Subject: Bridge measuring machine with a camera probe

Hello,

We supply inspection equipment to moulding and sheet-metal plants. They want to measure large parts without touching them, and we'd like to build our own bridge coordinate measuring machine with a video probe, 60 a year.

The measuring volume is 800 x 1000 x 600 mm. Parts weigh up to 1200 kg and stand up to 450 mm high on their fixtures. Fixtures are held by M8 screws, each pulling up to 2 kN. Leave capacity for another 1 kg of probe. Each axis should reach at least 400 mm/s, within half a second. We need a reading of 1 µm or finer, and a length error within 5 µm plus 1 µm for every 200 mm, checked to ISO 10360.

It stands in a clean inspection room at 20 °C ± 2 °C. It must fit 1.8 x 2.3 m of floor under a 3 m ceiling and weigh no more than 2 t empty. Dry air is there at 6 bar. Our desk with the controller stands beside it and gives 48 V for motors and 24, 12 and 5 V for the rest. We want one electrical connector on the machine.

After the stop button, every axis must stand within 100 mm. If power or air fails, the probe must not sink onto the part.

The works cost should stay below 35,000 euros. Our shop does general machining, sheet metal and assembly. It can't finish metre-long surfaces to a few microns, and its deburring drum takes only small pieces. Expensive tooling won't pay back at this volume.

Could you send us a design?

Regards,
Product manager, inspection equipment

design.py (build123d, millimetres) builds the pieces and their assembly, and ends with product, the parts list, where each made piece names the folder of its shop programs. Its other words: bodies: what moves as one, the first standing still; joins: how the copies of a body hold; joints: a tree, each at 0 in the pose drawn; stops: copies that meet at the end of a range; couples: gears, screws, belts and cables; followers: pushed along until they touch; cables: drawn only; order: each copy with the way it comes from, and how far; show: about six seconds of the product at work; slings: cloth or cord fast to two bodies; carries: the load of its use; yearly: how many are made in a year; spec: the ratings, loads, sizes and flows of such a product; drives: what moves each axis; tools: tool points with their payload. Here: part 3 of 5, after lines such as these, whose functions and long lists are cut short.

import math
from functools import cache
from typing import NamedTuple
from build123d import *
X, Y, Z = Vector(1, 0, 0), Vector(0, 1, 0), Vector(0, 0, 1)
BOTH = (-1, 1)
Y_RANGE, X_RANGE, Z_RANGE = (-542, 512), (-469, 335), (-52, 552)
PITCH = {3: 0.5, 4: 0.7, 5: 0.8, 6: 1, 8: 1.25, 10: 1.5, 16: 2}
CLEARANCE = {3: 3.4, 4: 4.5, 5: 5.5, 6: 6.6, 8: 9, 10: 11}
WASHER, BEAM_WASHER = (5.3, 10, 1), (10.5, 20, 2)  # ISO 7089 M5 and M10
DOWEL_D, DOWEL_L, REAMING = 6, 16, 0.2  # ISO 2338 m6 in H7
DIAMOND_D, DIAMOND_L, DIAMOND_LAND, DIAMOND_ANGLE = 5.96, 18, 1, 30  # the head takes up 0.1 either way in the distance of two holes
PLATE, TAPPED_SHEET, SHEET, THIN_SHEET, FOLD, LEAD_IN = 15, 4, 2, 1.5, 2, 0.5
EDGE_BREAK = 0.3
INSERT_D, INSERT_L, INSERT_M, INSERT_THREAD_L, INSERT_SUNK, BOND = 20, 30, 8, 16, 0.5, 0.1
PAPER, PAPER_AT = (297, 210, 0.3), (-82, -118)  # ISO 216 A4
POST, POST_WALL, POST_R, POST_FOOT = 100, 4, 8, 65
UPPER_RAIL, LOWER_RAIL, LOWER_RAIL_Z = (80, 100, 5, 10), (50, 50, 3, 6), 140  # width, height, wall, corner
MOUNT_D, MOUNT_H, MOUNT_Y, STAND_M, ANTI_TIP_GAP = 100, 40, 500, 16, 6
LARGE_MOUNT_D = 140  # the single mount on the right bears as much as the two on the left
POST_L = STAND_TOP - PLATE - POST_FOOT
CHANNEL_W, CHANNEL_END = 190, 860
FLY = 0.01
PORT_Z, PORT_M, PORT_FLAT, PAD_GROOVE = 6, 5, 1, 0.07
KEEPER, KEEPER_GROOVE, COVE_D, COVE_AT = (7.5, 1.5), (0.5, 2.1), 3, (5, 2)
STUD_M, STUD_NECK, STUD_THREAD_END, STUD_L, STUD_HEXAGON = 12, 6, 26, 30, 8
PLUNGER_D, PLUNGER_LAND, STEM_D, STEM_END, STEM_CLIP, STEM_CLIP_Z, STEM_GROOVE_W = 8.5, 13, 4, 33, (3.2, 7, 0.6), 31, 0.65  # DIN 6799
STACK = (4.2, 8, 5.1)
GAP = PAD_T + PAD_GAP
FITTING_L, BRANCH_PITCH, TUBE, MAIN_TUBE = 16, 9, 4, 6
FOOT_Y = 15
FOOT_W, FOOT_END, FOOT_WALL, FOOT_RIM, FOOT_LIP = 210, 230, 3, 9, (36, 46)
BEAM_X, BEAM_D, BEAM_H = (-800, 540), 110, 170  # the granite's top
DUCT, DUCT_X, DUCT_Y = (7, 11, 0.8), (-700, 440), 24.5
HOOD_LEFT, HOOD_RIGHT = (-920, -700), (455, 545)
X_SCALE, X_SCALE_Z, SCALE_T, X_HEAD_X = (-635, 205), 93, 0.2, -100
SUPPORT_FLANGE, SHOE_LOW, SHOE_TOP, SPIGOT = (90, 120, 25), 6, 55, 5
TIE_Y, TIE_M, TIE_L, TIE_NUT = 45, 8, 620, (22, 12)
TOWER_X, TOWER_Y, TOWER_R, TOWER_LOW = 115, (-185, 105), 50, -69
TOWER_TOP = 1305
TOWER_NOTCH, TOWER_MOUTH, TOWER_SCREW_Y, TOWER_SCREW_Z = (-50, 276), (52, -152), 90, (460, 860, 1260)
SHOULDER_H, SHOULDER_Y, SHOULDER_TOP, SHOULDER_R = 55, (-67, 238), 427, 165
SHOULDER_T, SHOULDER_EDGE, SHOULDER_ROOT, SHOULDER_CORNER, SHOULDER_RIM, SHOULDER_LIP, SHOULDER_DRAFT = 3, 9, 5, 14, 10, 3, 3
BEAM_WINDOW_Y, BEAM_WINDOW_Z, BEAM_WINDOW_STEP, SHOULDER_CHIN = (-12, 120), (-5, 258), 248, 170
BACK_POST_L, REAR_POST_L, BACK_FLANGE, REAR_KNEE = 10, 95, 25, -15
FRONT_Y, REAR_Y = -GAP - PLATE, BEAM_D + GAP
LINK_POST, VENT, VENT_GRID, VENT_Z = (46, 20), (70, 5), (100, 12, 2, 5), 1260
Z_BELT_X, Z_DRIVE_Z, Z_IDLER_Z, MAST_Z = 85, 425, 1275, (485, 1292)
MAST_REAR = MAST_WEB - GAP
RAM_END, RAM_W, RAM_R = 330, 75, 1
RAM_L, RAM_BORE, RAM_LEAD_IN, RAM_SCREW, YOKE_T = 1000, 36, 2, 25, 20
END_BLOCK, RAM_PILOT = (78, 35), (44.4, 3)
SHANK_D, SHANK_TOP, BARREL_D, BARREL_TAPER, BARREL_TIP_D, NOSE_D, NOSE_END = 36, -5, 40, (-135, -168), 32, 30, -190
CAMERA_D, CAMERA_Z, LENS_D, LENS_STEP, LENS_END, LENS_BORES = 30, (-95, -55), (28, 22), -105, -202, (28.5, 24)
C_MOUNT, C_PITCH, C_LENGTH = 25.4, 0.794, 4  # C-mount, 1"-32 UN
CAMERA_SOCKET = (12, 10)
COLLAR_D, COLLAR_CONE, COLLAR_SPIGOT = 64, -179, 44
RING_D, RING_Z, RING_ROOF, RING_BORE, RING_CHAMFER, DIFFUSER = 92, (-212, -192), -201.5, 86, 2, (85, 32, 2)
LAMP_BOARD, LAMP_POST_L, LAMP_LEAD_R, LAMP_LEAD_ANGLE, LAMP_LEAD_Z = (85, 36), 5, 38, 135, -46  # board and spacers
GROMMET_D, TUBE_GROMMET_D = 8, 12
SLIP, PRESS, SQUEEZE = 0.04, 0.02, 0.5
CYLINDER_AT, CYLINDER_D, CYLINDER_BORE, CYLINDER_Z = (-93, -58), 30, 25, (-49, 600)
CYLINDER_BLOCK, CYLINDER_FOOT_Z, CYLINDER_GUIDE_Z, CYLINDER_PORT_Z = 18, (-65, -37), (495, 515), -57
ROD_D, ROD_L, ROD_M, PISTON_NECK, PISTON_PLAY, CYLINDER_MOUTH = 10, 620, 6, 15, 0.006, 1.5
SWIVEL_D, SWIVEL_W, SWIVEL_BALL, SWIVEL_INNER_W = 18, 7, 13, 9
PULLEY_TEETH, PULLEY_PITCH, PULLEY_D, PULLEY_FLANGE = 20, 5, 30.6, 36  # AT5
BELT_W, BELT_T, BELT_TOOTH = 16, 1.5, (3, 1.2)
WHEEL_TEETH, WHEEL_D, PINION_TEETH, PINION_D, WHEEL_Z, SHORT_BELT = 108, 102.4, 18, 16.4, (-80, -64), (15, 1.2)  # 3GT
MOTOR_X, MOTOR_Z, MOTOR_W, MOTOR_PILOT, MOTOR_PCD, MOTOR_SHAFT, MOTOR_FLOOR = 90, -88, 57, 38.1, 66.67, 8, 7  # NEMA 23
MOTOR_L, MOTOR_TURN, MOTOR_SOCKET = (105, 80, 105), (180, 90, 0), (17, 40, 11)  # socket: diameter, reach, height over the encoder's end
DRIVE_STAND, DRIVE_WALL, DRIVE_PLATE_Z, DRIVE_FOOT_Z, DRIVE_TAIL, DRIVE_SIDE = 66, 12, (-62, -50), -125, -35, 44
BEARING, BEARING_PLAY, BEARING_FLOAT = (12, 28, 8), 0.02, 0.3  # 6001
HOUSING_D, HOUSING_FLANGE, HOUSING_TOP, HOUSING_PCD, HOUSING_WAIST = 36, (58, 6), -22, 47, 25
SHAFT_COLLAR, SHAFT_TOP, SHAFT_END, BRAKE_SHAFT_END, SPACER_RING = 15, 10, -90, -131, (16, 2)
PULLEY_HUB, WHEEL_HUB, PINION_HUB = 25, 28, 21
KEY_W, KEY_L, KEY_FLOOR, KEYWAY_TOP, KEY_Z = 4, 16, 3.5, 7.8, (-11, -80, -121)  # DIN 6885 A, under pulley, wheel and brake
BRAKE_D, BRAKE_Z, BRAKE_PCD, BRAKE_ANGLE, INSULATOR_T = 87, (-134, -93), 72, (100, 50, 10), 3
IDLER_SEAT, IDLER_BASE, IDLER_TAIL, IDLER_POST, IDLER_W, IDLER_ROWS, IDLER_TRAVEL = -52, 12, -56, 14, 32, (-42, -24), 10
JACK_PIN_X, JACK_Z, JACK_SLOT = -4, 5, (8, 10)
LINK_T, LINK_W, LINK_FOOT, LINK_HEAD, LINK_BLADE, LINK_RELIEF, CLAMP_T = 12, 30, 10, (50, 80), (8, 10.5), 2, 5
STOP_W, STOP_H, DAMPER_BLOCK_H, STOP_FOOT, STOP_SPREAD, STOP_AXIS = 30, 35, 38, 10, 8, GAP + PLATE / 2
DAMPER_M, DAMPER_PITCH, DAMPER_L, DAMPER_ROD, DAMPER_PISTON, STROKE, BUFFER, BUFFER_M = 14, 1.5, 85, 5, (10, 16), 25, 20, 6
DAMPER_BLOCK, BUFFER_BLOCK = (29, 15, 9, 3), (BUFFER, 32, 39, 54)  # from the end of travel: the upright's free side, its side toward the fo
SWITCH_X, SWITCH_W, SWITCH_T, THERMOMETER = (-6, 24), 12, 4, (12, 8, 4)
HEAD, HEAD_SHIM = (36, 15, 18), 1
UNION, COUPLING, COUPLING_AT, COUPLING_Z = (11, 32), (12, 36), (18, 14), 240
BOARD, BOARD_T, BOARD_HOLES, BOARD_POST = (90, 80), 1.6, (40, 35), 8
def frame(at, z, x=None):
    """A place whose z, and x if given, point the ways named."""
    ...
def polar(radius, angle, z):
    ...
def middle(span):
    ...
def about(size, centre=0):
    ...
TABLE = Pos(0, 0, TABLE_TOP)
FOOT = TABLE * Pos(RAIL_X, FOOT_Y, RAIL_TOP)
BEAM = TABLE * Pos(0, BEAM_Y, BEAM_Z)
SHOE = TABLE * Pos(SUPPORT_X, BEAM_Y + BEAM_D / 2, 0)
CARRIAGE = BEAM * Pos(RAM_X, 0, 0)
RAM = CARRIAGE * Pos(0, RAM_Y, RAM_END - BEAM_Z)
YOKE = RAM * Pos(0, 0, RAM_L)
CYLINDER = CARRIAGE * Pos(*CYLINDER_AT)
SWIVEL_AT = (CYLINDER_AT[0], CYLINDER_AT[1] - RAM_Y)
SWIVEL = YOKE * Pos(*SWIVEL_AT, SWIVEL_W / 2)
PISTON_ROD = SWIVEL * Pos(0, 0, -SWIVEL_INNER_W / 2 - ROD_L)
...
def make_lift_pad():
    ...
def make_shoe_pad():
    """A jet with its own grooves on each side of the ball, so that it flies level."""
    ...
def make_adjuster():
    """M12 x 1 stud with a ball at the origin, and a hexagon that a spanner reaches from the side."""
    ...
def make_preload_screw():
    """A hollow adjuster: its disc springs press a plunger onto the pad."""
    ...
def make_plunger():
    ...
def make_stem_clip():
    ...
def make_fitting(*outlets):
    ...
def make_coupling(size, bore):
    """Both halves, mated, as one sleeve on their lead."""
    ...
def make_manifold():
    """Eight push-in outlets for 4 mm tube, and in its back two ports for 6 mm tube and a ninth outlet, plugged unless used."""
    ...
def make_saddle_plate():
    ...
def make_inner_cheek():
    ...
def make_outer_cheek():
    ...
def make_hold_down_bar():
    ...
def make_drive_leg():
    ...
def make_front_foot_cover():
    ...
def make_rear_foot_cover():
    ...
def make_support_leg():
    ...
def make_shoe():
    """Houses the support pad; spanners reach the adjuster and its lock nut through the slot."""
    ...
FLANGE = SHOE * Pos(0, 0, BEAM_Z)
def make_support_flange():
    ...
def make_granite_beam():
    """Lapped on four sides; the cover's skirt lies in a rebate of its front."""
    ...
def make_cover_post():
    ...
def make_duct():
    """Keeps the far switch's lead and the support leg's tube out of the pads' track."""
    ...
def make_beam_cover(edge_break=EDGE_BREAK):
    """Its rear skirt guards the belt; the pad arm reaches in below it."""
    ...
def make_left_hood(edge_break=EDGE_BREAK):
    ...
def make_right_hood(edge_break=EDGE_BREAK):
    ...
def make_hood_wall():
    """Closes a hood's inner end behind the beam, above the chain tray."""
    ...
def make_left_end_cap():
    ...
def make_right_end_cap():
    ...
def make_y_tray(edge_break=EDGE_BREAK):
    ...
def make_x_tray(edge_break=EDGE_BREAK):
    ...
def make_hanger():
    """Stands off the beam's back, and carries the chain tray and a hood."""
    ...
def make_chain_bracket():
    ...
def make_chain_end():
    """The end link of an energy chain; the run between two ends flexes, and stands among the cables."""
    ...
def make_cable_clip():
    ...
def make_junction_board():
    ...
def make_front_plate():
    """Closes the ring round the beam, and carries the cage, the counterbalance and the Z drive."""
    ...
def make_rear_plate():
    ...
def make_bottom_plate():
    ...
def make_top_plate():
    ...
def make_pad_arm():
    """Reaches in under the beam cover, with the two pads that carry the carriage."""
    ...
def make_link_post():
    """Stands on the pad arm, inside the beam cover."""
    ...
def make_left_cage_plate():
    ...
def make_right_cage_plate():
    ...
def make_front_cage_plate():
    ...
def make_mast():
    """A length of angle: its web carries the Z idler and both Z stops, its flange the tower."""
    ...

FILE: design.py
# ---------------------------------------------------------------- Carriage covers

def make_tower(edge_break=EDGE_BREAK):
    front, rear = TOWER_Y
    r = TOWER_R - SHEET
    with BuildPart() as tower:
        prism("Z", (TOWER_LOW + SHEET, TOWER_TOP - SHEET), folded([(-TOWER_X, rear), (-TOWER_X, front, r), (TOWER_X, front, r), (TOWER_X, rear)], SHEET))
        prism("X", about(2 * TOWER_X), oblong((TOWER_NOTCH[0], rear + 10), (TOWER_LOW - 10, TOWER_NOTCH[1]), 4), CUT)
        clearance_holes(TOWER_SCREWS, CARRIAGE)
        break_cut_edges(tower, SHEET, edge_break)
    return tower.part


def make_tower_cap():
    with BuildPart() as cap:
        prism("Z", (0, SHEET), symmetric([(TOWER_X, TOWER_Y[0], TOWER_R), (TOWER_X, TOWER_Y[1])]))
    return cap.part


def make_tower_floor():
    """Its mouth passes the ram and the whole probe."""
    half, front = TOWER_MOUTH
    with BuildPart() as floor:
        prism("Z", (TOWER_LOW, TOWER_LOW + SHEET), symmetric([(TOWER_X, TOWER_Y[0], TOWER_R), (TOWER_X, -GAP, 2), (half, -GAP, 2), (half, front, 12)]))
        clearance_holes(FLOOR_SCREWS, CARRIAGE)
    return floor.part


CLINCH_NUTS = [p * frame((0, 0, -2 * SHEET), -Z) for p in TOWER_SCREWS.places]


def make_tower_back(edge_break=EDGE_BREAK):
    half, rear = TOWER_X - SHEET, MAST_REAR + BACK_POST_L + SHEET
    with BuildPart() as back:
        prism("Z", (SHOULDER_TOP, TOWER_TOP - SHEET - 1), folded(symmetric([(half, rear - BACK_FLANGE), (half, rear)]), SHEET))
        clearance_holes(BACK_SCREWS, CARRIAGE)
        slots(*VENT, (-SHEET, 0), [frame((0, rear, VENT_Z), Y) * p for p in GridLocations(*VENT_GRID).local_locations])
        holes(6.4, (-SHEET, 0), [CARRIAGE.inverse() * p for p in CLINCH_NUTS])
        break_cut_edges(back, SHEET, edge_break)
    return back.part


def make_rear_cover(edge_break=EDGE_BREAK):
    rear, top = REAR_Y + PLATE + REAR_POST_L + SHEET, SHOULDER_TOP + SHOULDER_LIP
    with BuildPart() as cover:
        prism("X", about(2 * TOWER_X - 1), folded([(1 - GAP, TOWER_LOW), (SHOULDER_CHIN, TOWER_LOW), (rear, REAR_KNEE), (rear, top), (TOWER_Y[1] + 0.5, top)], SHEET))
        clearance_holes(REAR_COVER_SCREWS, CARRIAGE)
        break_cut_edges(cover, SHEET, edge_break)
    return cover.part


def shoulder_form(side, less, margin=30):
    """The shoulder as a solid on a slab, less a wall: with the full wall it is the forming tool. x runs from the tower's side."""
    def section(x):
        inset = less + (x - SHOULDER_T) * math.tan(math.radians(SHOULDER_DRAFT))
        front, rear, low, top = SHOULDER_Y[0] + inset, SHOULDER_Y[1] - inset, TOWER_LOW + SHOULDER_LIP + inset, SHOULDER_TOP - inset
        r = SHOULDER_CORNER - inset
        return outline("X", side * x, [(front, low, r), (rear, low, r), (rear, top, r), (front, top, SHOULDER_R - inset)])

    root, crown = SHOULDER_T - less, SHOULDER_H - less
    with BuildPart() as form:
        loft([section(root), section(crown)], ruled=True)
        fillet(form.edges().group_by(Axis.X)[0 if side < 0 else -1], SHOULDER_EDGE - less)
        block((side * root, side * (root - 10)), (SHOULDER_Y[0] - margin, SHOULDER_Y[1] + margin), (TOWER_LOW - margin, SHOULDER_TOP + margin))
        fillet(next(f for f in form.faces() if f.inner_wires()).inner_wires()[0].edges(), SHOULDER_ROOT + less)
    return form.part


def shoulder_trim():
    """The routed outline: a rim that is bonded to the tower, and a mouth for the beam."""
    front, rear, rim, top = SHOULDER_Y[0] - SHOULDER_RIM, SHOULDER_Y[1] + SHOULDER_LIP, SHOULDER_TOP + SHOULDER_RIM, SHOULDER_TOP + SHOULDER_LIP
    (near, far), (low, high) = BEAM_WINDOW_Y, BEAM_WINDOW_Z
    return [(front, TOWER_LOW), (SHOULDER_CHIN, TOWER_LOW), (SHOULDER_CHIN, low), (near, low, 7), (near, high, 7), (far, high, 7), (far, BEAM_WINDOW_STEP),
            (rear, BEAM_WINDOW_STEP), (rear, top, SHOULDER_CORNER), (TOWER_Y[1] + 15, top, 10), (TOWER_Y[1], rim), (front, rim, SHOULDER_R + SHOULDER_RIM)]


def shoulder(side):
    outside, inside = shoulder_form(side, 0), shoulder_form(side, SHOULDER_T, 40)
    with BuildPart() as cover:
        add(outside)
        add(inside, mode=CUT)
        prism("X", about(4 * SHOULDER_H), shoulder_trim(), KEEP)
    return cover.part


def make_left_shoulder():
    return shoulder(-1)


def make_right_shoulder():
    return shoulder(1)


# ---------------------------------------------------------------- Ram, counterbalance and probe

def make_ram():
    """Granite, lapped on four sides like the beam; its lower end has a lead-in for the pads."""
    with BuildPart() as ram:
        block(about(RAM_W), about(RAM_W), (0, RAM_L))
        chamfer(ram.edges().group_by(Axis.Z)[0], RAM_LEAD_IN)
        prism("Z", (0, RAM_L), oblong(about(RAM_W), about(RAM_W), RAM_R), KEEP)
        holes(RAM_BORE, (0, RAM_L))
        holes(RAM_PILOT[0] + BOND, (0, RAM_PILOT[1] + 1))
        for pattern in (END_BLOCK_SCREWS, YOKE_SCREWS):
            tapped_holes(pattern, RAM, through=pattern.depth)
    return ram.part


def make_end_block():
    width, height = END_BLOCK
    with BuildPart() as end:
        prism("Z", (-height, 0), oblong(about(width), about(width), RAM_R))
        rounds(RAM_PILOT[0], (0, RAM_PILOT[1]))
        holes(SHANK_D, (-height, RAM_PILOT[1]))
        chamfer(end.faces().sort_by(Axis.Z)[0].inner_wires()[0].edges(), LEAD_IN)
        clearance_holes(END_BLOCK_SCREWS, RAM)
        set_screw_holes(SHANK_SCREWS, RAM)
    return end.part


def make_yoke():
    """The bracket on the ram's top: the counterbalance lifts its left arm, the belt drives its rear arm."""
    half, (x, y) = RAM_W / 2, SWIVEL_AT
    right, left = Z_BELT_X + LINK_W / 2, x - CYLINDER_BLOCK
    with BuildPart() as yoke:
        prism("Z", (0, YOKE_T), [(-half, -half, 5), (half, -half, 5), (right, half, 10), (right, YOKE_REAR), (half + 5, YOKE_REAR), (half + 5, y + CYLINDER_BLOCK, 12),
                                 (left, y + CYLINDER_BLOCK, 12), (left, y - 10, 12)])
        holes(30, (0, YOKE_T))
        holes(SWIVEL_D - PRESS, (0, SWIVEL_W), [Pos(x, y)])
        holes(SWIVEL_D - 3, (0, YOKE_T), [Pos(x, y)])
        clearance_holes(YOKE_SCREWS, YOKE)
        tapped_holes(LINK_SCREWS.only(4), YOKE)
        tapped_holes(CLIP_SCREWS.only(2), YOKE)
    return yoke.part


def make_cylinder():
    """Precision-honed tube, round and parallel within 4 um. Its ball is picked to its gauged bore, and goes in by a chamfered mouth."""
    with BuildPart() as tube:
        rounds(CYLINDER_D, CYLINDER_Z)
        holes(CYLINDER_BORE, CYLINDER_Z)
        chamfer(tube.faces().sort_by(Axis.Z)[-1].inner_wires()[0].edges(), CYLINDER_MOUTH)
    return tube.part


def cylinder_block(span):
    prism("Z", span, symmetric([(CYLINDER_BLOCK, -CYLINDER_BLOCK, 5), (CYLINDER_BLOCK, FRONT_Y - CYLINDER_AT[1])]))
    tapped_holes(CYLINDER_SCREWS, CYLINDER)


def make_cylinder_foot():
    """Closes the cylinder's lower end and lets the air in."""
    port = [frame((0, 0, CYLINDER_PORT_Z), -Y)]
    with BuildPart() as foot:
        cylinder_block(CYLINDER_FOOT_Z)
        holes(CYLINDER_D + BOND, (CYLINDER_Z[0], CYLINDER_FOOT_Z[1]))
        holes(7, (CYLINDER_PORT_Z - 3, CYLINDER_Z[0]))
        holes(PORT_M - PITCH[PORT_M], (0, CYLINDER_BLOCK), port)
        holes(PORT_M, (CYLINDER_BLOCK - 7, CYLINDER_BLOCK), port)
    return foot.part


def make_cylinder_guide():
    with BuildPart() as guide:
        cylinder_block(CYLINDER_GUIDE_Z)
        holes(CYLINDER_D + BOND, CYLINDER_GUIDE_Z)
    return guide.part


def make_piston_rod():
    with BuildPart() as rod:
        rounds(ROD_D, (0, ROD_L))
        tapped_holes(ROD_SCREW, PISTON_ROD)
        tapped_holes(ROD_SCREW, PISTON_ROD * frame((0, 0, ROD_L), -Z))
    return rod.part


def make_ball_piston():
    with BuildPart() as piston:
        with Locations((0, 0, -PISTON_NECK)):
            Sphere((CYLINDER_BORE - PISTON_PLAY) / 2)
        rounds(ROD_D, (-PISTON_NECK, 0))
        rounds(ROD_M, (0, 10))
    return piston.part


def make_swivel(inner):
    with BuildPart() as ring:
        if inner:
            Sphere(SWIVEL_BALL / 2)
            rounds(SWIVEL_D, about(SWIVEL_INNER_W), mode=KEEP)
            holes(ROD_M + SLIP, about(SWIVEL_INNER_W))
        else:
            rounds(SWIVEL_D, about(SWIVEL_W))
            Sphere(SWIVEL_BALL / 2 + FLY, mode=CUT)
    return ring.part


def make_regulator():
    with BuildPart() as regulator:
        prism("Z", (0, 40), oblong(about(35), about(44), 3))
        rounds(28, (40, 62))
        rounds(22, (62, 80))
        holes(MAIN_TUBE, (12, 22), [frame((0, 0, 20), Y)])
        holes(TUBE, about(44), [frame((0, 0, 20), Y)])
        tapped_holes(REGULATOR_SCREWS, REGULATOR, through=REGULATOR_SCREWS.depth)
    return regulator.part


def barrel_profiles():
    """The barrel's outside from the shank's end, and from the nose's end."""
    shank, nose, r = (SHANK_D - SLIP) / 2, (NOSE_D - SLIP) / 2, BARREL_D / 2
    upper = [(shank - LEAD_IN, SHANK_TOP), (shank, SHANK_TOP - LEAD_IN), (shank, -END_BLOCK[1]), (r, -END_BLOCK[1])]
    lower = [(nose - LEAD_IN, NOSE_END), (nose, NOSE_END + LEAD_IN), (nose, BARREL_TAPER[1]), (BARREL_TIP_D / 2, BARREL_TAPER[1]), (r, BARREL_TAPER[0])]
    return upper, lower


def barrel_bore():
    seat, wide, narrow = (CAMERA_D + BOND) / 2, *(d / 2 for d in LENS_BORES)
    return [(seat + LEAD_IN, SHANK_TOP), (seat, SHANK_TOP - LEAD_IN), (seat, CAMERA_Z[0]), (wide, CAMERA_Z[0]), (wide, LENS_STEP - 1), (narrow, LENS_STEP - 1)]


def make_probe_barrel():
    upper, lower = barrel_profiles()
    with BuildPart() as barrel:
        turned([*upper, *reversed(lower), (LENS_BORES[1] / 2, NOSE_END), *reversed(barrel_bore())])
        holes(GROMMET_D, (-BARREL_D / 2, 0), [RAM.inverse() * GROMMETS[1]])
        set_screw_holes(CAMERA_SCREW, RAM)
    return barrel.part


def make_camera():
    with BuildPart() as camera:
        rounds(CAMERA_D, CAMERA_Z)
        chamfer(camera.edges().filter_by(GeomType.CIRCLE), 0.3)
        holes(C_MOUNT, (CAMERA_Z[0], CAMERA_Z[0] + C_LENGTH + 2))
        round_socket(CAMERA_SOCKET[0], (0, CAMERA_SOCKET[1]), Pos(0, 0, CAMERA_Z[1]))
    return camera.part


def make_lens():
    """Its glasses and their tube as one body."""
    with BuildPart() as lens:
        rounds(C_MOUNT, (CAMERA_Z[0], CAMERA_Z[0] + C_LENGTH))
        rounds(LENS_D[0], (LENS_STEP, CAMERA_Z[0]))
        rounds(LENS_D[1], (LENS_END, LENS_STEP))
        holes(LENS_D[1] - 4, (LENS_END, LENS_END + 2))
    return lens.part


def collar_profile():
    spigot = (COLLAR_SPIGOT - SLIP) / 2
    return [(spigot - LEAD_IN, RING_ROOF + 0.5), (spigot, RING_ROOF + 0.5 + LEAD_IN), (spigot, RING_Z[1]), (COLLAR_D / 2, RING_Z[1]),
            (COLLAR_D / 2, COLLAR_CONE), (BARREL_D / 2, BARREL_TAPER[1])]


def make_collar():
    top, r = BARREL_TAPER[1], NOSE_D / 2
    with BuildPart() as collar:
        turned([*collar_profile(), (r + LEAD_IN, top), (r, top - LEAD_IN), (r, collar_profile()[0][1])])
        set_screw_holes(COLLAR_SCREW, RAM)
    return collar.part


def ring_bore():
    r = RING_BORE / 2
    return [(r + LEAD_IN, RING_Z[0]), (r, RING_Z[0] + LEAD_IN), (r, RING_ROOF), (COLLAR_SPIGOT / 2, RING_ROOF)]

def make_ring_housing():
    (low, top), r, bore = RING_Z, RING_D / 2, COLLAR_SPIGOT / 2
    with BuildPart() as ring:
        turned([*ring_bore(), (bore, top - LEAD_IN), (bore + LEAD_IN, top), (r - RING_CHAMFER, top), (r, top - RING_CHAMFER), (r, low + LEAD_IN), (r - LEAD_IN, low)])
        holes(GROMMET_D, (RING_ROOF - top, 0), [RAM.inverse() * GROMMETS[0]])
        set_screw_holes(THUMB_SCREW, RAM)
        tapped_holes(LAMP_POSTS, RAM)
    return ring.part


def make_lamp_board():
    with BuildPart() as board:
        rounds(LAMP_BOARD[0], (0, BOARD_T))
        holes(LAMP_BOARD[1], (0, BOARD_T))
        holes(5, (0, BOARD_T), [Pos(LAMP_LEAD_R, 0)])
        holes(3.2, (-LAMP_POSTS.length, 0), LAMP_POSTS.on(LAMP))
    return board.part


def make_diffuser():
    span = (BOARD_T + LAMP_POST_L, BOARD_T + LAMP_POST_L + DIFFUSER[2])
    with BuildPart() as diffuser:
        rounds(DIFFUSER[0], span)
        holes(DIFFUSER[1], span)
        clearance_holes(LAMP_SCREWS, LAMP)
    return diffuser.part


def make_grommet(bore, hole):
    """Its hole squeezes it onto the cable."""
    inner, outer = bore / 2, (hole + SQUEEZE) / 2
    with BuildPart() as grommet:
        turned([(inner, -6), (outer - 1, -6), (outer, -4), (outer, 0), (hole / 2 + 1, 0), (hole / 2 - 1, 3), (inner, 3)])
    return grommet.part


def make_thumb_screw():
    with BuildPart() as screw:
        rounds(12, (0, 8))
        chamfer(screw.edges().filter_by(GeomType.CIRCLE), LEAD_IN)
        rounds(THUMB_SCREW.size, (-THUMB_SCREW.length, 0))
    return screw.part


# ---------------------------------------------------------------- Drives, stops and scales

def drive_bracket(side, pattern, datum):
    """A length of angle whose foot lies on that side of the shaft."""
    face, back, (low, top) = side * DRIVE_STAND, side * (DRIVE_STAND - DRIVE_WALL), DRIVE_PLATE_Z
    with BuildPart() as bracket:
        prism("X", (DRIVE_TAIL, MOTOR_X + MOTOR_W / 2), [(face, top), (-side * DRIVE_SIDE, top), (-side * DRIVE_SIDE, low), (back, low), (back, DRIVE_FOOT_Z), (face, DRIVE_FOOT_Z)])
        holes(HOUSING_D, DRIVE_PLATE_Z)
        clearance_holes(pattern, datum)
        tapped_holes(HOUSING_SCREWS.only(0, 3), DRIVES[0], through=DRIVE_WALL)
        tapped_holes(MOTOR_PLATE_SCREWS.only(0, 4), DRIVES[0], through=DRIVE_WALL)
    return bracket.part


def make_y_drive_bracket():
    return drive_bracket(1, DRIVE_SCREWS.only(0, 4), DRIVES[0])


def make_drive_bracket():
    return drive_bracket(-1, DRIVE_SCREWS.only(4, 8), DRIVES[1])


def housing_profiles(way):
    """The outside and the G7 bearing seat from the lower (-1) or the upper (1) end. The lower ring is bonded, the upper one floats."""
    end, face = (HOUSING_TOP, DRIVE_PLATE_Z[1] + HOUSING_FLANGE[1]) if way > 0 else DRIVE_PLATE_Z
    r, seat, floor = (HOUSING_D - SLIP) / 2, (BEARING[1] + BEARING_PLAY) / 2, end - way * BEARING[2] - BEARING_FLOAT * (way > 0)
    return ([(r - LEAD_IN, end), (r, end - way * LEAD_IN), (r, face), (HOUSING_FLANGE[0] / 2, face)],
            [(seat + LEAD_IN, end), (seat, end - way * LEAD_IN), (seat, floor), (HOUSING_WAIST / 2, floor)])


def make_bearing_housing():
    (lower, lower_seat), (upper, upper_seat) = map(housing_profiles, BOTH)
    with BuildPart() as housing:
        turned([*lower, *reversed(upper), *upper_seat, *reversed(lower_seat)])
        clearance_holes(HOUSING_SCREWS.only(0, 3), DRIVES[0])
    return housing.part


def shaft_profile(end):
    """From an end, where a hub slides on, over the bearing's m5 seat to the collar."""
    way, face = (1, HOUSING_TOP) if end > 0 else (-1, DRIVE_PLATE_Z[0])
    r, seat, shoulder = (BEARING[0] - PRESS) / 2, (BEARING[0] + PRESS / 2) / 2, face - way * BEARING[2]
    return [(r - LEAD_IN, end), (r, end - way * LEAD_IN), (r, face + way), (seat, face), (seat, shoulder), (SHAFT_COLLAR / 2, shoulder)]


def drive_shaft(end, keys):
    with BuildPart() as shaft:
        turned([(0, end), *shaft_profile(end), *reversed(shaft_profile(SHAFT_TOP)), (0, SHAFT_TOP)])
        slots(KEY_L, KEY_W, (0, KEY_W), keys)
    return shaft.part


def make_drive_shaft():
    return drive_shaft(SHAFT_END, KEY_SEATS[:2])


def make_brake_shaft():
    return drive_shaft(BRAKE_SHAFT_END, KEY_SEATS)


def make_key():
    with BuildPart() as key:
        with BuildSketch():
            SlotOverall(KEY_L, KEY_W)
        extrude(amount=KEY_W)
    return key.part


def keyed_bore(span):
    holes(BEARING[0], span)
    block((0, KEYWAY_TOP), about(KEY_W), span, CUT)


def make_washer(bore, outside, thick):
    with BuildPart() as washer:
        rounds(outside, (0, thick))
        holes(bore, (0, thick))
    return washer.part


def make_bearing_ring(inner):
    bore, outside, width = BEARING
    with BuildPart() as ring:
        turned(oblong((bore / 2, 8.55) if inner else (8.6, outside / 2), (0, width)))
        chamfer(ring.edges().filter_by(GeomType.CIRCLE).group_by(SortBy.RADIUS)[0 if inner else -1], 0.3)
    return ring.part


def make_motor_plate():
    """Bridges the reduction belt, and slides on its slots to tension it."""
    height = DRIVE_PLATE_Z[0] - MOTOR_Z
    with BuildPart() as plate:
        prism("X", about(MOTOR_W), symmetric([(DRIVE_SIDE, 0), (DRIVE_SIDE, height), (31, height), (31, MOTOR_FLOOR)]))
        holes(MOTOR_PILOT + SLIP, (0, MOTOR_FLOOR))
        slots(CLEARANCE[5] + 5, CLEARANCE[5], (-MOTOR_PLATE_SCREWS.grip, 0), MOTOR_PLATE_SCREWS.only(0, 4).on(MOTORS[0]))
        tapped_holes(MOTOR_SCREWS.only(0, 4), MOTORS[0], through=MOTOR_FLOOR)
    return plate.part


def make_motor(length):
    with BuildPart() as motor:
        prism("Z", (-5, 0), oblong(about(MOTOR_W), about(MOTOR_W), 3))
        rounds(MOTOR_PILOT, (0, 1.6))
        rounds(MOTOR_W - 1, (22 - length, -5))
        rounds(52, (-length, 22 - length))
        round_socket(MOTOR_SOCKET[0], (20, MOTOR_SOCKET[1]), frame((0, 0, MOTOR_SOCKET[2] - length), Y))
        holes(MOTOR_SHAFT + BOND, (26 - length, 2))
        holes(31, (32 - length, -10))
        clearance_holes(MOTOR_SCREWS.only(0, 4), MOTORS[0])
    return motor.part


def make_rotor(length):
    tip = WHEEL_Z[1] + 1 - MOTOR_Z
    with BuildPart() as rotor:
        rounds(MOTOR_SHAFT, (27 - length, tip))
        rounds(30, (32 + BOND - length, -10 - BOND))
        block((MOTOR_SHAFT / 2 - 0.5, MOTOR_SHAFT), about(MOTOR_SHAFT), (3, tip), CUT)
    return rotor.part


def toothed(d, teeth, groove, span):
    """The rim of a bought pulley; its grooves are drawn round."""
    with BuildSketch(Plane.XY.offset(span[0])) as rim:
        Circle(d / 2)
        with PolarLocations(d / 2, teeth, 180 / teeth):
            Circle(groove / 2, mode=CUT)
    extrude(rim.sketch, span[1] - span[0])


def make_pinion():
    low, top = (z - MOTOR_Z for z in WHEEL_Z)
    with BuildPart() as pinion:
        toothed(PINION_D, PINION_TEETH, 2, (low, top))
        rounds(PINION_HUB, (2, low))
        rounds(PINION_HUB, (top, top + 1))
        holes(MOTOR_SHAFT, (0, top + 1))
        set_screw_holes(PINION_SCREWS.only(0, 1), MOTORS[0])
    return pinion.part


def make_wheel():
    low, top = WHEEL_Z
    with BuildPart() as wheel:
        toothed(WHEEL_D, WHEEL_TEETH, 2, WHEEL_Z)
        holes(WHEEL_D - 14, (low, top - 4))
        rounds(WHEEL_HUB, (SHAFT_END, top))
        keyed_bore((SHAFT_END, top))
        set_screw_holes(WHEEL_SCREWS.only(0, 1), DRIVES[0])
    return wheel.part


def flanged_pulley():
    toothed(PULLEY_D, PULLEY_TEETH, 2.7, about(BELT_W + 2))
    for way in BOTH:
        rounds(PULLEY_FLANGE, (way * (BELT_W / 2 + 1), way * (BELT_W / 2 + 2)))


def make_drive_pulley():
    with BuildPart() as pulley:
        flanged_pulley()
        rounds(PULLEY_HUB, (HOUSING_TOP + SPACER_RING[1], -BELT_W / 2 - 2))
        keyed_bore((HOUSING_TOP, SHAFT_TOP))
        set_screw_holes(PULLEY_SCREWS.only(0, 1), DRIVES[0])
    return pulley.part


def make_idler():
    with BuildPart() as idler:
        flanged_pulley()
        holes(12 + BOND, about(IDLER_SCREWS.grip))
        holes(16 + BOND, about(12 + BOND))
    return idler.part


def make_idler_sleeve():
    with BuildPart() as sleeve:
        rounds(12, about(IDLER_SCREWS.grip))
        rounds(16, about(12))
        holes(IDLER_SCREWS.size + BOND, about(IDLER_SCREWS.grip))
    return sleeve.part


def belt(first, second, span, thick, zs):
    """An endless belt round wheels of two diameters at x = 0 and x = span; its teeth are left out."""
    lean = math.asin((first - second) / 2 / span)
    with BuildPart() as loop:
        for more, mode in ((thick, Mode.ADD), (0, CUT)):
            a, b = first / 2 + more, second / 2 + more
            p, q = Vector(math.sin(lean), math.cos(lean)) * a, Vector(math.sin(lean), math.cos(lean)) * b + X * span
            with BuildSketch(Plane.XY.offset(zs[0])):
                with BuildLine():
                    ThreePointArc(p, (-a, 0), (p.X, -p.Y))
                    Line((p.X, -p.Y), (q.X, -q.Y))
                    ThreePointArc((q.X, -q.Y), (span + b, 0), q)
                    Line(q, p)
                make_face()
            extrude(amount=zs[1] - zs[0], mode=mode)
    return loop.part


def make_reduction_belt():
    return belt(WHEEL_D, PINION_D, MOTOR_X, SHORT_BELT[1], about(SHORT_BELT[0], middle(WHEEL_Z)))


def make_axis_belt(axis):
    return belt(PULLEY_D, PULLEY_D, BELT_SPANS[axis], BELT_T, about(BELT_W))


def make_idler_block():
    """Its jack screw bears on a fixed pin and drives it along its slots, until each strand of the axis belt has 250 N in Y and Z, 150 N in X."""
    top, base = -IDLER_SCREWS.grip / 2, IDLER_SEAT + IDLER_BASE
    with BuildPart() as stand:
        prism("Y", about(IDLER_W), [(IDLER_TAIL, IDLER_SEAT), (IDLER_POST, IDLER_SEAT), (IDLER_POST, top), (-IDLER_POST, top), (-IDLER_POST, base), (IDLER_TAIL, base)])
        slots(IDLER_ROWS[1] - IDLER_ROWS[0] + IDLER_TRAVEL + CLEARANCE[5], CLEARANCE[5], (IDLER_SEAT, base), [Pos(middle(IDLER_ROWS), way * IDLER_W / 4) for way in BOTH])
        tapped_holes(IDLER_SCREWS.only(0, 1), IDLERS[0])
        slots(IDLER_TRAVEL + JACK_SLOT[0], JACK_SLOT[0], (IDLER_SEAT, IDLER_SEAT + JACK_SLOT[1]), [Pos(JACK_PIN_X, 0)])
        holes(JACK_SCREWS.size, (JACK_PIN_X, IDLER_POST), [frame((0, 0, IDLER_SEAT + JACK_Z), X)])
    return stand.part


def make_belt_link():
    """A flexure: its blade passes the belt's pull, and yields sideways."""
    (neck, end), (under, over) = LINK_HEAD, LINK_BLADE
    with BuildPart() as link:
        prism("Y", about(LINK_W), [(-LINK_FOOT, 0), (LINK_FOOT, 0), (LINK_FOOT, under), (neck, under), (neck, LINK_RELIEF), (end, LINK_RELIEF), (end, LINK_T), (neck, LINK_T),
                                   (neck, over), (-LINK_FOOT, over)])
        clearance_holes(LINK_SCREWS.only(0, 2), LINKS[0])
        tapped_holes(CLAMP_SCREWS.only(0, 4), LINKS[0], through=LINK_T)
    return link.part


CLAMP_GROOVES = [Pos(middle(LINK_HEAD), 0, LINK_T + BELT_T) * p * Rot(0, 0, 90) for p in GridLocations(PULLEY_PITCH, 0, 6, 1)]


def make_belt_clamp():
    """Six grooves take the belt's teeth."""
    width, depth = BELT_TOOTH
    with BuildPart() as clamp:
        prism("Z", (LINK_T + BELT_T, LINK_T + BELT_T + CLAMP_T), oblong(LINK_HEAD, about(LINK_W + 2), 2))
        slots(BELT_W + width, width, (0, depth), CLAMP_GROOVES)
        clearance_holes(CLAMP_SCREWS.only(0, 4), LINKS[0])
    return clamp.part


def make_brake_bracket():
    """A length of angle that comes off the shaft's end together with the brake."""
    (upright, foot, wall), face, sole = BRAKE_ANGLE, BRAKE_Z[0], INSULATOR_T - DRIVE_STAND
    with BuildPart() as bracket:
        block(about(BRAKE_D), (sole, sole + upright), (face - wall, face))
        block(about(BRAKE_D), (sole, sole + wall), (face - foot, face))
        clearance_holes(BRAKE_BRACKET_SCREWS, DRIVES[2])
        tapped_holes(BRAKE_SCREWS, DRIVES[2], through=wall)
    return bracket.part


def make_brake_insulator():
    """Keeps the coil's warmth out of the front plate."""
    with BuildPart() as plate:
        prism("Y", (-DRIVE_STAND, INSULATOR_T - DRIVE_STAND), oblong(about(BRAKE_D), (BRAKE_Z[0] - BRAKE_ANGLE[1], BRAKE_Z[0]), 2))
        clearance_holes(BRAKE_BRACKET_SCREWS, DRIVES[2])
    return plate.part


def make_brake():
    low = BRAKE_Z[0]
    with BuildPart() as brake:
        rounds(BRAKE_D, BRAKE_Z)
        holes(20 + BOND, BRAKE_Z)
        holes(62, (low + 6 - BOND, low + 12 + BOND))
        clearance_holes(BRAKE_SCREWS, DRIVES[2])
    return brake.part


def make_brake_disc():
    low, hub = BRAKE_Z[0], (BRAKE_SHAFT_END, BRAKE_SHAFT_END + 18)
    with BuildPart() as disc:
        rounds(20, hub)
        rounds(60, (low + 6, low + 12))
        keyed_bore(hub)
    return disc.part


def stop_block(xs, height, size):
    """An upright with one thread, on a foot; x runs from the end of travel."""
    free, root, screw, toe = xs
    with BuildPart() as stop:
        prism("Y", about(STOP_W), [(toe, 0), (free, 0), (free, height), (root, height), (root, STOP_FOOT), (toe, STOP_FOOT)])
        holes(size, (free, root), [frame((0, 0, STOP_AXIS), X)])
        holes(CLEARANCE[STOP_SCREWS.size], (0, STOP_FOOT), [Pos(screw, way * STOP_SPREAD) for way in BOTH])
    return stop.part


def make_stop_block():
    """Its foot lies behind the upright, clear of the yoke."""
    return stop_block(BUFFER_BLOCK, STOP_H, BUFFER_M)


def make_damper_block():
    return stop_block(DAMPER_BLOCK, DAMPER_BLOCK_H, DAMPER_M)


def make_buffer():
    with BuildPart() as buffer:
        turned([(0, -10), (BUFFER_M / 2, -10), (BUFFER_M / 2, 0), (BUFFER / 2, 0), (BUFFER / 2, BUFFER, 2), (0, BUFFER)])
    return buffer.part


def make_damper():
    """Its nose, at the origin, is the positive stop."""
    with BuildPart() as damper:
        rounds(DAMPER_M, (0, DAMPER_L))
        chamfer(damper.edges().filter_by(GeomType.CIRCLE), 1)
        holes(DAMPER_ROD + BOND, (0, DAMPER_PISTON[0]))
        holes(2 * DAMPER_ROD + BOND, (DAMPER_PISTON[0], DAMPER_PISTON[1] + STROKE))
    return damper.part


def make_damper_rod():
    with BuildPart() as rod:
        rounds(DAMPER_ROD, (-STROKE, DAMPER_PISTON[0]))
        rounds(2 * DAMPER_ROD, DAMPER_PISTON)
    return rod.part


def make_limit_switch():
    """Looks along z through its window at the origin."""
    with BuildPart() as switch:
        prism("Z", (0, SWITCH_T), oblong(SWITCH_X, about(SWITCH_W), 1))
        holes(6, (SWITCH_T - 0.5, SWITCH_T))
        clearance_holes(SWITCH_SCREWS.only(0, 2), SWITCHES[0])
    return switch.part


def make_thermometer():
    with BuildPart() as sensor:
        prism("Z", (0, THERMOMETER[2]), oblong(about(THERMOMETER[0]), about(THERMOMETER[1]), 1))
    return sensor.part


def make_head_shim():
    """Its thickness is picked at assembly, to set the head 0.8 off its scale."""
    with BuildPart() as shim:
        prism("Z", (0, HEAD_SHIM), oblong(about(HEAD[0]), about(HEAD[1]), 1.5))
        clearance_holes(HEAD_SCREWS.only(0, 2), HEADS[0])
    return shim.part


def make_read_head():
    with BuildPart() as head:
        prism("Z", (HEAD_SHIM, HEAD[2]), oblong(about(HEAD[0]), about(HEAD[1]), 1.5))
        tapped_holes(HEAD_SCREWS.only(0, 2), HEADS[0], through=HEAD_SCREWS.depth)
    return head.part


def make_scale(length, width):
    with BuildPart() as tape:
        block(about(length), about(width), (0, SCALE_T))
    return tape.part


# ---------------------------------------------------------------- Standard fasteners

CAP_HEADS = {3: (5.5, 2.5), 4: (7, 3), 5: (8.5, 4), 6: (10, 5), 8: (13, 6), 10: (16, 8)}  # ISO 4762: head, key
BUTTON_HEADS = {3: (5.7, 2), 4: (7.6, 2.5), 5: (9.5, 3)}  # ISO 7380: head, key


def hexagon(across_flats, span, mode=Mode.ADD):
    prism("Z", span, [polar(across_flats / math.sqrt(3), 60 * k, 0) for k in range(6)], mode)


@cache
def make_fastener(standard, size, length, grip):
    r, tip = size / 2, min(0.12 * size, 0.6)
    with BuildPart() as fastener:
        turned([(0, -length), (r - tip, -length), (r, tip - length), (r, 0), (0, 0)])
        if standard == "ISO4762":
            head, key = CAP_HEADS[size]
            turned([(0, 0), (head / 2, 0), (head / 2, 0.9 * size), (0.45 * head, size), (0, size)])
            hexagon(key, (0.45 * size, size), CUT)
        elif standard == "ISO7380":
            head, key = BUTTON_HEADS[size]
            turned([(0, 0), (head / 2, 0), (head / 2, 0.08 * size), (0.4 * head, 0.4 * size, size), (0.21 * head, 0.55 * size), (0, 0.55 * size)])
            hexagon(key, (0.22 * size, size), CUT)
        elif standard == "ISO4026":
            hexagon(r, (-r, 0), CUT)
        elif standard == "ISO4017":
            hexagon(1.5 * size, (0, 0.625 * size))
        elif standard == "standoff":
            hexagon(2 * size - 0.5, (-grip, 0))
            holes(size, (-min(2 * size, grip - 1), 0))
    return fastener.part


def make_nut(size, across_flats, height):
    with BuildPart() as nut:
        hexagon(across_flats, (0, height))
        holes(size, (0, height))
    return nut.part


def make_dowel():
    with BuildPart() as dowel:
        rounds(DOWEL_D, (0, DOWEL_L))
        chamfer(dowel.edges().filter_by(GeomType.CIRCLE), 0.6)
    return dowel.part


def make_diamond_pin():
    """A round shank, tight so that it cannot turn, and a head relieved to two lands: it locates along y and gives along x. The ends of the two reamed holes stop it both ways."""
    shank, head, neck, c = (DOWEL_D + PRESS) / 2, DIAMOND_D / 2, DIAMOND_L / 2, EDGE_BREAK
    slope = math.tan(math.radians(DIAMOND_ANGLE))
    waist = DIAMOND_LAND / 2 + slope * math.sqrt(head ** 2 - (DIAMOND_LAND / 2) ** 2)
    relief = [(waist, 0), (waist - slope * shank, -shank), (shank, -shank), (shank, shank), (waist - slope * shank, shank)]
    with BuildPart() as pin:
        turned([(0, 0), (shank - c, 0), (shank, c), (shank, neck), (head, neck), (head, DIAMOND_L - c), (head - c, DIAMOND_L), (0, DIAMOND_L)])
        for side in BOTH:
            prism("Z", (neck, DIAMOND_L), [(side * x, y) for x, y in relief[::side]], CUT)
    return pin.part


def make_clinch_nut():
    with BuildPart() as nut:
        turned([(2.5, -0.9), (3.2, -0.9), (3.2, 0), (4.35, 0), (4.35, 2), (2.5, 2)])
    return nut.part


def at(places, piece):
    return [place * piece for place in places]


def fitted(pattern):
    return at(pattern.places, make_fastener(*pattern[:4]))


ANTI_TIP = Screws("ISO4017", STAND_M, 45, 0, 0, [p * Pos(0, 0, POST_L + PLATE + MOUNT_H - ANTI_TIP_GAP - 10) for p in POSTS[2:]])
STAND_NUTS = [p * frame((0, 0, -PLATE), -Z) for p in POSTS] + [p * Pos(0, 0, POST_L + PLATE) for p in POSTS[2:]]
TIE_NUTS = [FLANGE * Pos(0, way * TIE_Y, -TIE_NUT[1]) for way in BOTH]
SCALE_SIZES = [(high - low + HEAD[0], width) for (low, high), width in ((Y_RANGE, 8), (X_RANGE, 8), (Z_RANGE, 6))]
WASHERS = [p * Pos(0, 0, -WASHER[2]) for p in MOTOR_PLATE_SCREWS.places + IDLER_BLOCK_SCREWS.places]
JETTED = [*SEATS[:-1], *SHOE_PORTS]
JETS = [p * Pos(0, 0, FLY) for p in JETTED]
BELLOWS_L = [CHANNEL_END - way * FOOT_Y - FOOT_END for way in BOTH]

if __name__ == "__main__":
    assembly = Compound(children=[
        TABLE * make_granite_table(),  # Granite table-1
        *at(INSERTS, make_table_insert()),  # Table insert
        TABLE * Pos(*PAPER_AT) * make_paper(),  # Paper-1
        *at(POSTS, make_stand_leg()),  # Stand leg
        *at(Pos(0, 0, UPPER_RAIL_Z) * SIDE_RAILS, make_upper_side_rail()),  # Upper side rail
        *at(Pos(0, 0, UPPER_RAIL_Z) * END_RAILS, make_upper_end_rail()),  # Upper end rail
        *at(Pos(0, 0, LOWER_RAIL_Z) * SIDE_RAILS, make_lower_side_rail()),  # Lower side rail
        *at(Pos(0, 0, LOWER_RAIL_Z) * END_RAILS, make_lower_end_rail()),  # Lower end rail
        *at(STAND_PLATES, make_stand_plate()),  # Stand plate
        *at(Pos(0, 0, -POST_FOOT) * POSTS, make_levelling_foot()),  # Levelling foot
        MOUNTS[2] * Pos(0, 0, -PLATE) * make_mount_plate(),  # Mount plate-1
        *at(MOUNTS[:2], make_isolating_mount(MOUNT_D)),  # Isolating mount
        MOUNTS[2] * make_isolating_mount(LARGE_MOUNT_D),  # Large mount-1
        *at(STAND_NUTS, make_nut(STAND_M, 24, 8)),  # Stand nut
        AIR_UNIT * make_air_unit(),  # Air unit-1
        RESERVOIR * make_reservoir(),  # Reservoir-1
        *at(RIBS, make_cover_rib()),  # Cover rib
        TABLE * make_outer_guide_cover(),  # Outer guide cover-1
        TABLE * make_inner_guide_cover(),  # Inner guide cover-1
        TABLE * make_front_deck(),  # Front deck-1
        TABLE * make_rear_deck(),  # Rear deck-1
        TABLE * make_front_end_plate(),  # Front end plate-1
        TABLE * make_rear_end_plate(),  # Rear end plate-1
        TABLE * make_guide_floor(),  # Guide floor-1
        SOCKET * make_base_connector(),  # Base connector-1
        BRAKING_UNIT * make_braking_unit(),  # Braking unit-1
        FOOT * Rot(0, 0, 180) * Pos(0, FOOT_END) * make_bellows(BELLOWS_L[0]),  # Front bellows-1
        FOOT * Pos(0, FOOT_END) * make_bellows(BELLOWS_L[1]),  # Rear bellows-1
        *at([p * Pos(0, 0, FLY) for p in PADS], make_air_pad()),  # Air pad
        *at([p * Pos(0, 0, FLY) for p in TWIN_PADS], make_twin_pad()),  # Twin pad
        *at([p * Pos(0, 0, FLY) for p in LIFT_PADS], make_lift_pad()),  # Lift pad
        SHOE * Pos(0, 0, FLY) * make_shoe_pad(),  # Shoe pad-1
        *at(JETS, make_jet()),  # Jet
        *at(balls(SEATS, middle(KEEPER_GROOVE)), make_keeper()),  # Pad keeper
        *at(balls(RIGID), make_adjuster()),  # Adjuster
        *at(balls(SPRUNG), make_preload_screw()),  # Preload screw
        *at(balls(SPRUNG), make_plunger()),  # Plunger
        *at(balls(SPRUNG[:-2], PLUNGER_LAND), make_washer(*STACK)),  # Disc springs
        *at(balls(SPRUNG[-2:], PLUNGER_LAND), make_washer(*STACK)),  # Light disc springs
        *at(balls(SPRUNG, STEM_CLIP_Z), make_stem_clip()),  # Plunger clip
        *at(STUD_NUTS, make_nut(STUD_M, 18, 6)),  # Adjuster nut
        *at(FITTINGS, make_fitting(0)),  # Air fitting
        *at(map(port_of, BRANCHED), make_fitting(*about(BRANCH_PITCH))),  # Branch fitting
        *at(UNIONS, make_coupling(UNION, MAIN_TUBE)),  # Air union
        *at(COUPLINGS[:3], make_coupling(COUPLING, 4)),  # Head plug
        COUPLINGS[3] * make_coupling(COUPLING, 5),  # Camera plug-1
        *at(MANIFOLDS, make_manifold()),  # Manifold
        FOOT * make_saddle_plate(),  # Saddle plate-1
        FOOT * make_inner_cheek(),  # Inner cheek-1
        FOOT * make_outer_cheek(),  # Outer cheek-1
        FOOT * make_hold_down_bar(),  # Hold down bar-1
        FOOT * make_drive_leg(),  # Drive leg-1
        FOOT * make_front_foot_cover(),  # Front foot cover-1
        FOOT * make_rear_foot_cover(),  # Rear foot cover-1
        SHOE * make_shoe(),  # Shoe-1
        SHOE * Pos(0, 0, SHOE_TOP) * make_support_leg(),  # Support leg-1
        FLANGE * make_support_flange(),  # Support flange-1
        *at(TIE_NUTS, make_nut(TIE_M, 13, 6.8)),  # Tie nut
        BEAM * make_granite_beam(),  # Granite beam-1
        *at([p * Pos(0, 0, -BEAM_WASHER[2]) for p in BEAM_SCREWS.places], make_washer(*BEAM_WASHER)),  # Beam washer
        *at([p * Pos(0, 0, -DOWEL_L / 2) for _, p in DOWELS], make_dowel()),  # Dowel
        *at([p * Pos(0, 0, -DIAMOND_L / 2) for _, p in DIAMOND_PINS], make_diamond_pin()),  # Diamond pin

        BEAM * Pos(0, DUCT_Y, BEAM_H) * make_duct(),  # Cable duct-1
        *at(COVER_POSTS, make_cover_post()),  # Cover post
        BEAM * make_beam_cover(),  # Beam cover-1
        BEAM * make_left_hood(),  # Left hood-1
        BEAM * make_right_hood(),  # Right hood-1
        *at([BEAM * Pos(x, 0) for x in (HOOD_LEFT[1] - THIN_SHEET, HOOD_RIGHT[0])], make_hood_wall()),  # Hood wall
        BEAM * Pos(HOOD_LEFT[0], 0) * make_left_end_cap(),  # Left end cap-1
        BEAM * Pos(HOOD_RIGHT[1], 0) * make_right_end_cap(),  # Right end cap-1
        TABLE * make_y_tray(),  # Y tray-1
        BEAM * make_x_tray(),  # X tray-1
        *at(HANGERS, make_hanger()),  # Hanger
        *at(CHAINS, make_chain_bracket()),  # Chain bracket
        *at(CLIPS, make_cable_clip()),  # Cable clip
        *at(CHAIN_ENDS, make_chain_end()),  # Chain end
        *at([p * Pos(0, 0, BOARD_POST) for p in BOARDS], make_junction_board()),  # Junction board
        CARRIAGE * make_front_plate(),  # Front plate-1
        CARRIAGE * make_rear_plate(),  # Rear plate-1
        CARRIAGE * make_bottom_plate(),  # Bottom plate-1
        CARRIAGE * make_top_plate(),  # Top plate-1
        CARRIAGE * make_pad_arm(),  # Pad arm-1
        LINKS[1] * make_link_post(),  # Link post-1
        CARRIAGE * make_left_cage_plate(),  # Left cage plate-1
        CARRIAGE * make_right_cage_plate(),  # Right cage plate-1
        CARRIAGE * make_front_cage_plate(),  # Front cage plate-1
        CARRIAGE * make_mast(),  # Mast-1
        CARRIAGE * make_tower(),  # Tower-1
        CARRIAGE * Pos(0, 0, TOWER_TOP - SHEET) * make_tower_cap(),  # Tower cap-1
        CARRIAGE * make_tower_floor(),  # Tower floor-1
        CARRIAGE * make_tower_back(),  # Tower back-1
        *at(CLINCH_NUTS, make_clinch_nut()),  # Clinch nut
        CARRIAGE * make_rear_cover(),  # Rear cover-1
        CARRIAGE * Pos(-TOWER_X, 0) * make_left_shoulder(),  # Left shoulder-1
        CARRIAGE * Pos(TOWER_X, 0) * make_right_shoulder(),  # Right shoulder-1
        RAM * make_ram(),  # Ram-1
        RAM * make_end_block(),  # End block-1
        YOKE * make_yoke(),  # Yoke-1
        CYLINDER * make_cylinder(),  # Cylinder-1
        CYLINDER * make_cylinder_foot(),  # Cylinder foot-1
        CYLINDER * make_cylinder_guide(),  # Cylinder guide-1
        PISTON_ROD * make_piston_rod(),  # Piston rod-1
        PISTON_ROD * make_ball_piston(),  # Ball piston-1
        SWIVEL * make_swivel(True),  # Swivel ball-1
        SWIVEL * make_swivel(False),  # Swivel ring-1
        REGULATOR * make_regulator(),  # Regulator-1
        RAM * make_probe_barrel(),  # Probe barrel-1
        RAM * make_camera(),  # Camera-1
        RAM * make_lens(),  # Lens-1
        RAM * make_collar(),  # Collar-1
        RAM * make_ring_housing(),  # Ring housing-1
        LAMP * make_lamp_board(),  # Lamp board-1
        LAMP * make_diffuser(),  # Diffuser-1
        *at(GROMMETS[:3], make_grommet(3, GROMMET_D)),  # Grommet
        GROMMETS[3] * make_grommet(MAIN_TUBE, TUBE_GROMMET_D),  # Tube grommet-1
        THUMB_SCREW.places[0] * make_thumb_screw(),  # Thumb screw-1
        DRIVES[0] * make_y_drive_bracket(),  # Y drive bracket-1
        *at(DRIVES[1:], make_drive_bracket()),  # Drive bracket
        *at(DRIVES, make_bearing_housing()),  # Bearing housing
        *at(DRIVES[:2], make_drive_shaft()),  # Drive shaft
        DRIVES[2] * make_brake_shaft(),  # Brake shaft-1
        *at(BEARINGS, make_bearing_ring(True)),  # Bearing inner ring
        *at(BEARINGS, make_bearing_ring(False)),  # Bearing outer ring
        *at(SPACER_RINGS, make_washer(BEARING[0] + BOND, *SPACER_RING)),  # Spacer ring
        *at(KEYS, make_key()),  # Key
        *at(WASHERS, make_washer(*WASHER)),  # Washer
        *at(MOTORS, make_motor_plate()),  # Motor plate
        MOTOR_CASES[0] * make_motor(MOTOR_L[0]),  # Y motor-1
        MOTORS[0] * make_rotor(MOTOR_L[0]),  # Y rotor-1
        MOTOR_CASES[1] * make_motor(MOTOR_L[1]),  # Motor-1
        MOTORS[1] * make_rotor(MOTOR_L[1]),  # Rotor-1
        MOTOR_CASES[2] * make_motor(MOTOR_L[2]),  # Z motor-1
        MOTORS[2] * make_rotor(MOTOR_L[2]),  # Z rotor-1
        *at(MOTORS, make_pinion()),  # Motor pulley
        *at(DRIVES, make_wheel()),  # Reduction pulley
        *at(DRIVES, make_drive_pulley()),  # Drive pulley
        *at(DRIVES, make_reduction_belt()),  # Reduction belt
        IDLERS[0] * Rot(0, 0, 180) * make_axis_belt(0),  # Y belt-1
        IDLERS[1] * Rot(0, 0, 180) * make_axis_belt(1),  # X belt-1
        IDLERS[2] * Rot(0, 0, 180) * make_axis_belt(2),  # Z belt-1
        *at(IDLERS, make_idler()),  # Idler
        *at(IDLERS, make_idler_sleeve()),  # Idler sleeve
        *at(IDLERS, make_idler_block()),  # Idler block
        *at(LINKS, make_belt_link()),  # Belt link
        *at(LINKS, make_belt_clamp()),  # Belt clamp
        DRIVES[2] * make_brake_bracket(),  # Brake bracket-1
        DRIVES[2] * make_brake_insulator(),  # Brake insulator-1
        DRIVES[2] * make_brake(),  # Brake-1
        DRIVES[2] * make_brake_disc(),  # Brake disc-1
        *at(STOPS[:4], make_damper_block()),  # Damper block
        *at(DAMPERS, make_damper()),  # Damper
        *at(DAMPERS, make_damper_rod()),  # Damper rod
        *at([p * Pos(0, 0, DAMPER_BLOCK[0]) for p in DAMPERS], make_nut(DAMPER_M, 21, 7)),  # Damper nut
        *at(STOPS[4:], make_stop_block()),  # Stop block
        *at(BUFFERS, make_buffer()),  # Buffer
        *at(SWITCHES, make_limit_switch()),  # Limit switch
        *at(THERMOMETERS, make_thermometer()),  # Temperature sensor
        *at(HEADS, make_head_shim()),  # Head shim
        *at(HEADS, make_read_head()),  # Read head
        SCALES[0] * make_scale(*SCALE_SIZES[0]),  # Y scale-1
        SCALES[1] * make_scale(*SCALE_SIZES[1]),  # X scale-1
        SCALES[2] * make_scale(*SCALE_SIZES[2]),  # Z scale-1
        *fitted(ANTI_TIP),  # Anti tip screw
        *fitted(AIR_UNIT_SCREWS),  # Air unit screw
        *fitted(RIB_SCREWS),  # Rib screw
        *fitted(OUTER_COVER_SCREWS),  # Outer cover screw
        *fitted(INNER_COVER_SCREWS),  # Inner cover screw
        *fitted(SOCKET_SCREWS),  # Connector screw
        *fitted(FOOT_SCREWS),  # Foot screw
        *fitted(DECK_SCREWS),  # Deck screw
        *fitted(CHEEK_SCREWS),  # Cheek screw
        *fitted(HOOK_SCREWS),  # Hold down screw
        *fitted(LEG_SCREWS),  # Leg screw
        *fitted(BEAM_SCREWS),  # Beam screw
        *fitted(TIE_RODS),  # Tie rod
        *fitted(HANGER_SCREWS),  # Hanger screw
        *fitted(HOOD_SCREWS),  # Hood screw
        *fitted(Y_TRAY_SCREWS),  # Y tray screw
        *fitted(X_TRAY_SCREWS),  # X tray screw
        *fitted(CHAIN_BRACKET_SCREWS),  # Chain bracket screw
        *fitted(CHAIN_SCREWS),  # Chain screw
        *fitted(ANCHOR_SCREWS),  # Anchor screw
        *fitted(BEAM_COVER_SCREWS),  # Beam cover screw
        *fitted(FRONT_PLATE_SCREWS),  # Front plate screw
        *fitted(REAR_PLATE_SCREWS),  # Rear plate screw
        *fitted(CAGE_REAR_SCREWS),  # Cage rear screw
        *fitted(CAGE_FRONT_SCREWS),  # Cage front screw
        *fitted(MAST_SCREWS),  # Mast screw
        *fitted(BRAKE_BRACKET_SCREWS),  # Brake bracket screw
        *fitted(BRAKE_SCREWS),  # Brake screw
        *fitted(POST_SCREWS),  # Link post screw
        *fitted(CYLINDER_SCREWS),  # Cylinder screw
        *fitted(REGULATOR_SCREWS),  # Regulator screw
        *fitted(END_BLOCK_SCREWS),  # End block screw
        *fitted(YOKE_SCREWS),  # Yoke screw
        *fitted(ROD_SCREW),  # Piston rod screw
        *fitted(SHANK_SCREWS),  # Shank screw
        *fitted(CAMERA_SCREW),  # Camera screw
        *fitted(COLLAR_SCREW),  # Collar screw
        *fitted(LAMP_SCREWS),  # Lamp screw
        *fitted(TOWER_SCREWS),  # Tower screw
        *fitted(FLOOR_SCREWS),  # Tower floor screw
        *fitted(BACK_SCREWS),  # Tower back screw
        *fitted(REAR_COVER_SCREWS),  # Rear cover screw
        *fitted(DRIVE_SCREWS),  # Drive screw
        *fitted(HOUSING_SCREWS),  # Housing screw
        *fitted(MOTOR_PLATE_SCREWS),  # Motor plate screw
        *fitted(MOTOR_SCREWS),  # Motor screw
        *fitted(PULLEY_SCREWS),  # Drive pulley screw
        *fitted(WHEEL_SCREWS),  # Reduction pulley screw
        *fitted(PINION_SCREWS),  # Motor pulley screw
        *fitted(IDLER_BLOCK_SCREWS),  # Idler block screw
        *fitted(IDLER_SCREWS),  # Idler screw
        *fitted(LINK_SCREWS),  # Link screw
        *fitted(CLAMP_SCREWS),  # Clamp screw
        *fitted(STOP_SCREWS),  # Stop screw
        *fitted(HEAD_SCREWS),  # Read head screw
        *fitted(MANIFOLD_SCREWS),  # Manifold screw
        *fitted(CLIP_SCREWS),  # Clip screw
        *fitted(BOARD_SCREWS),  # Board screw
        *fitted(COVER_POST_SCREWS),  # Cover post screw
        *fitted(GUARD_SCREWS),  # Guide floor screw
        *fitted(GUARD_TAB_SCREWS),  # Guide tab screw
        *fitted(LAMP_POSTS),  # Lamp spacer
        *fitted(BOARD_POSTS),  # Board spacer
        *fitted(BACK_POSTS),  # Tower spacer
        *fitted(REAR_POSTS),  # Rear cover spacer
        *fitted(RESERVOIR_SCREWS),  # Reservoir screw
        *fitted(BRAKING_UNIT_SCREWS),  # Braking unit screw
        *fitted(DECK_LAP_SCREWS),  # Deck lap screw
        *fitted(JACK_SCREWS),  # Jack screw
        *fitted(SWITCH_SCREWS),  # Switch screw
    ])
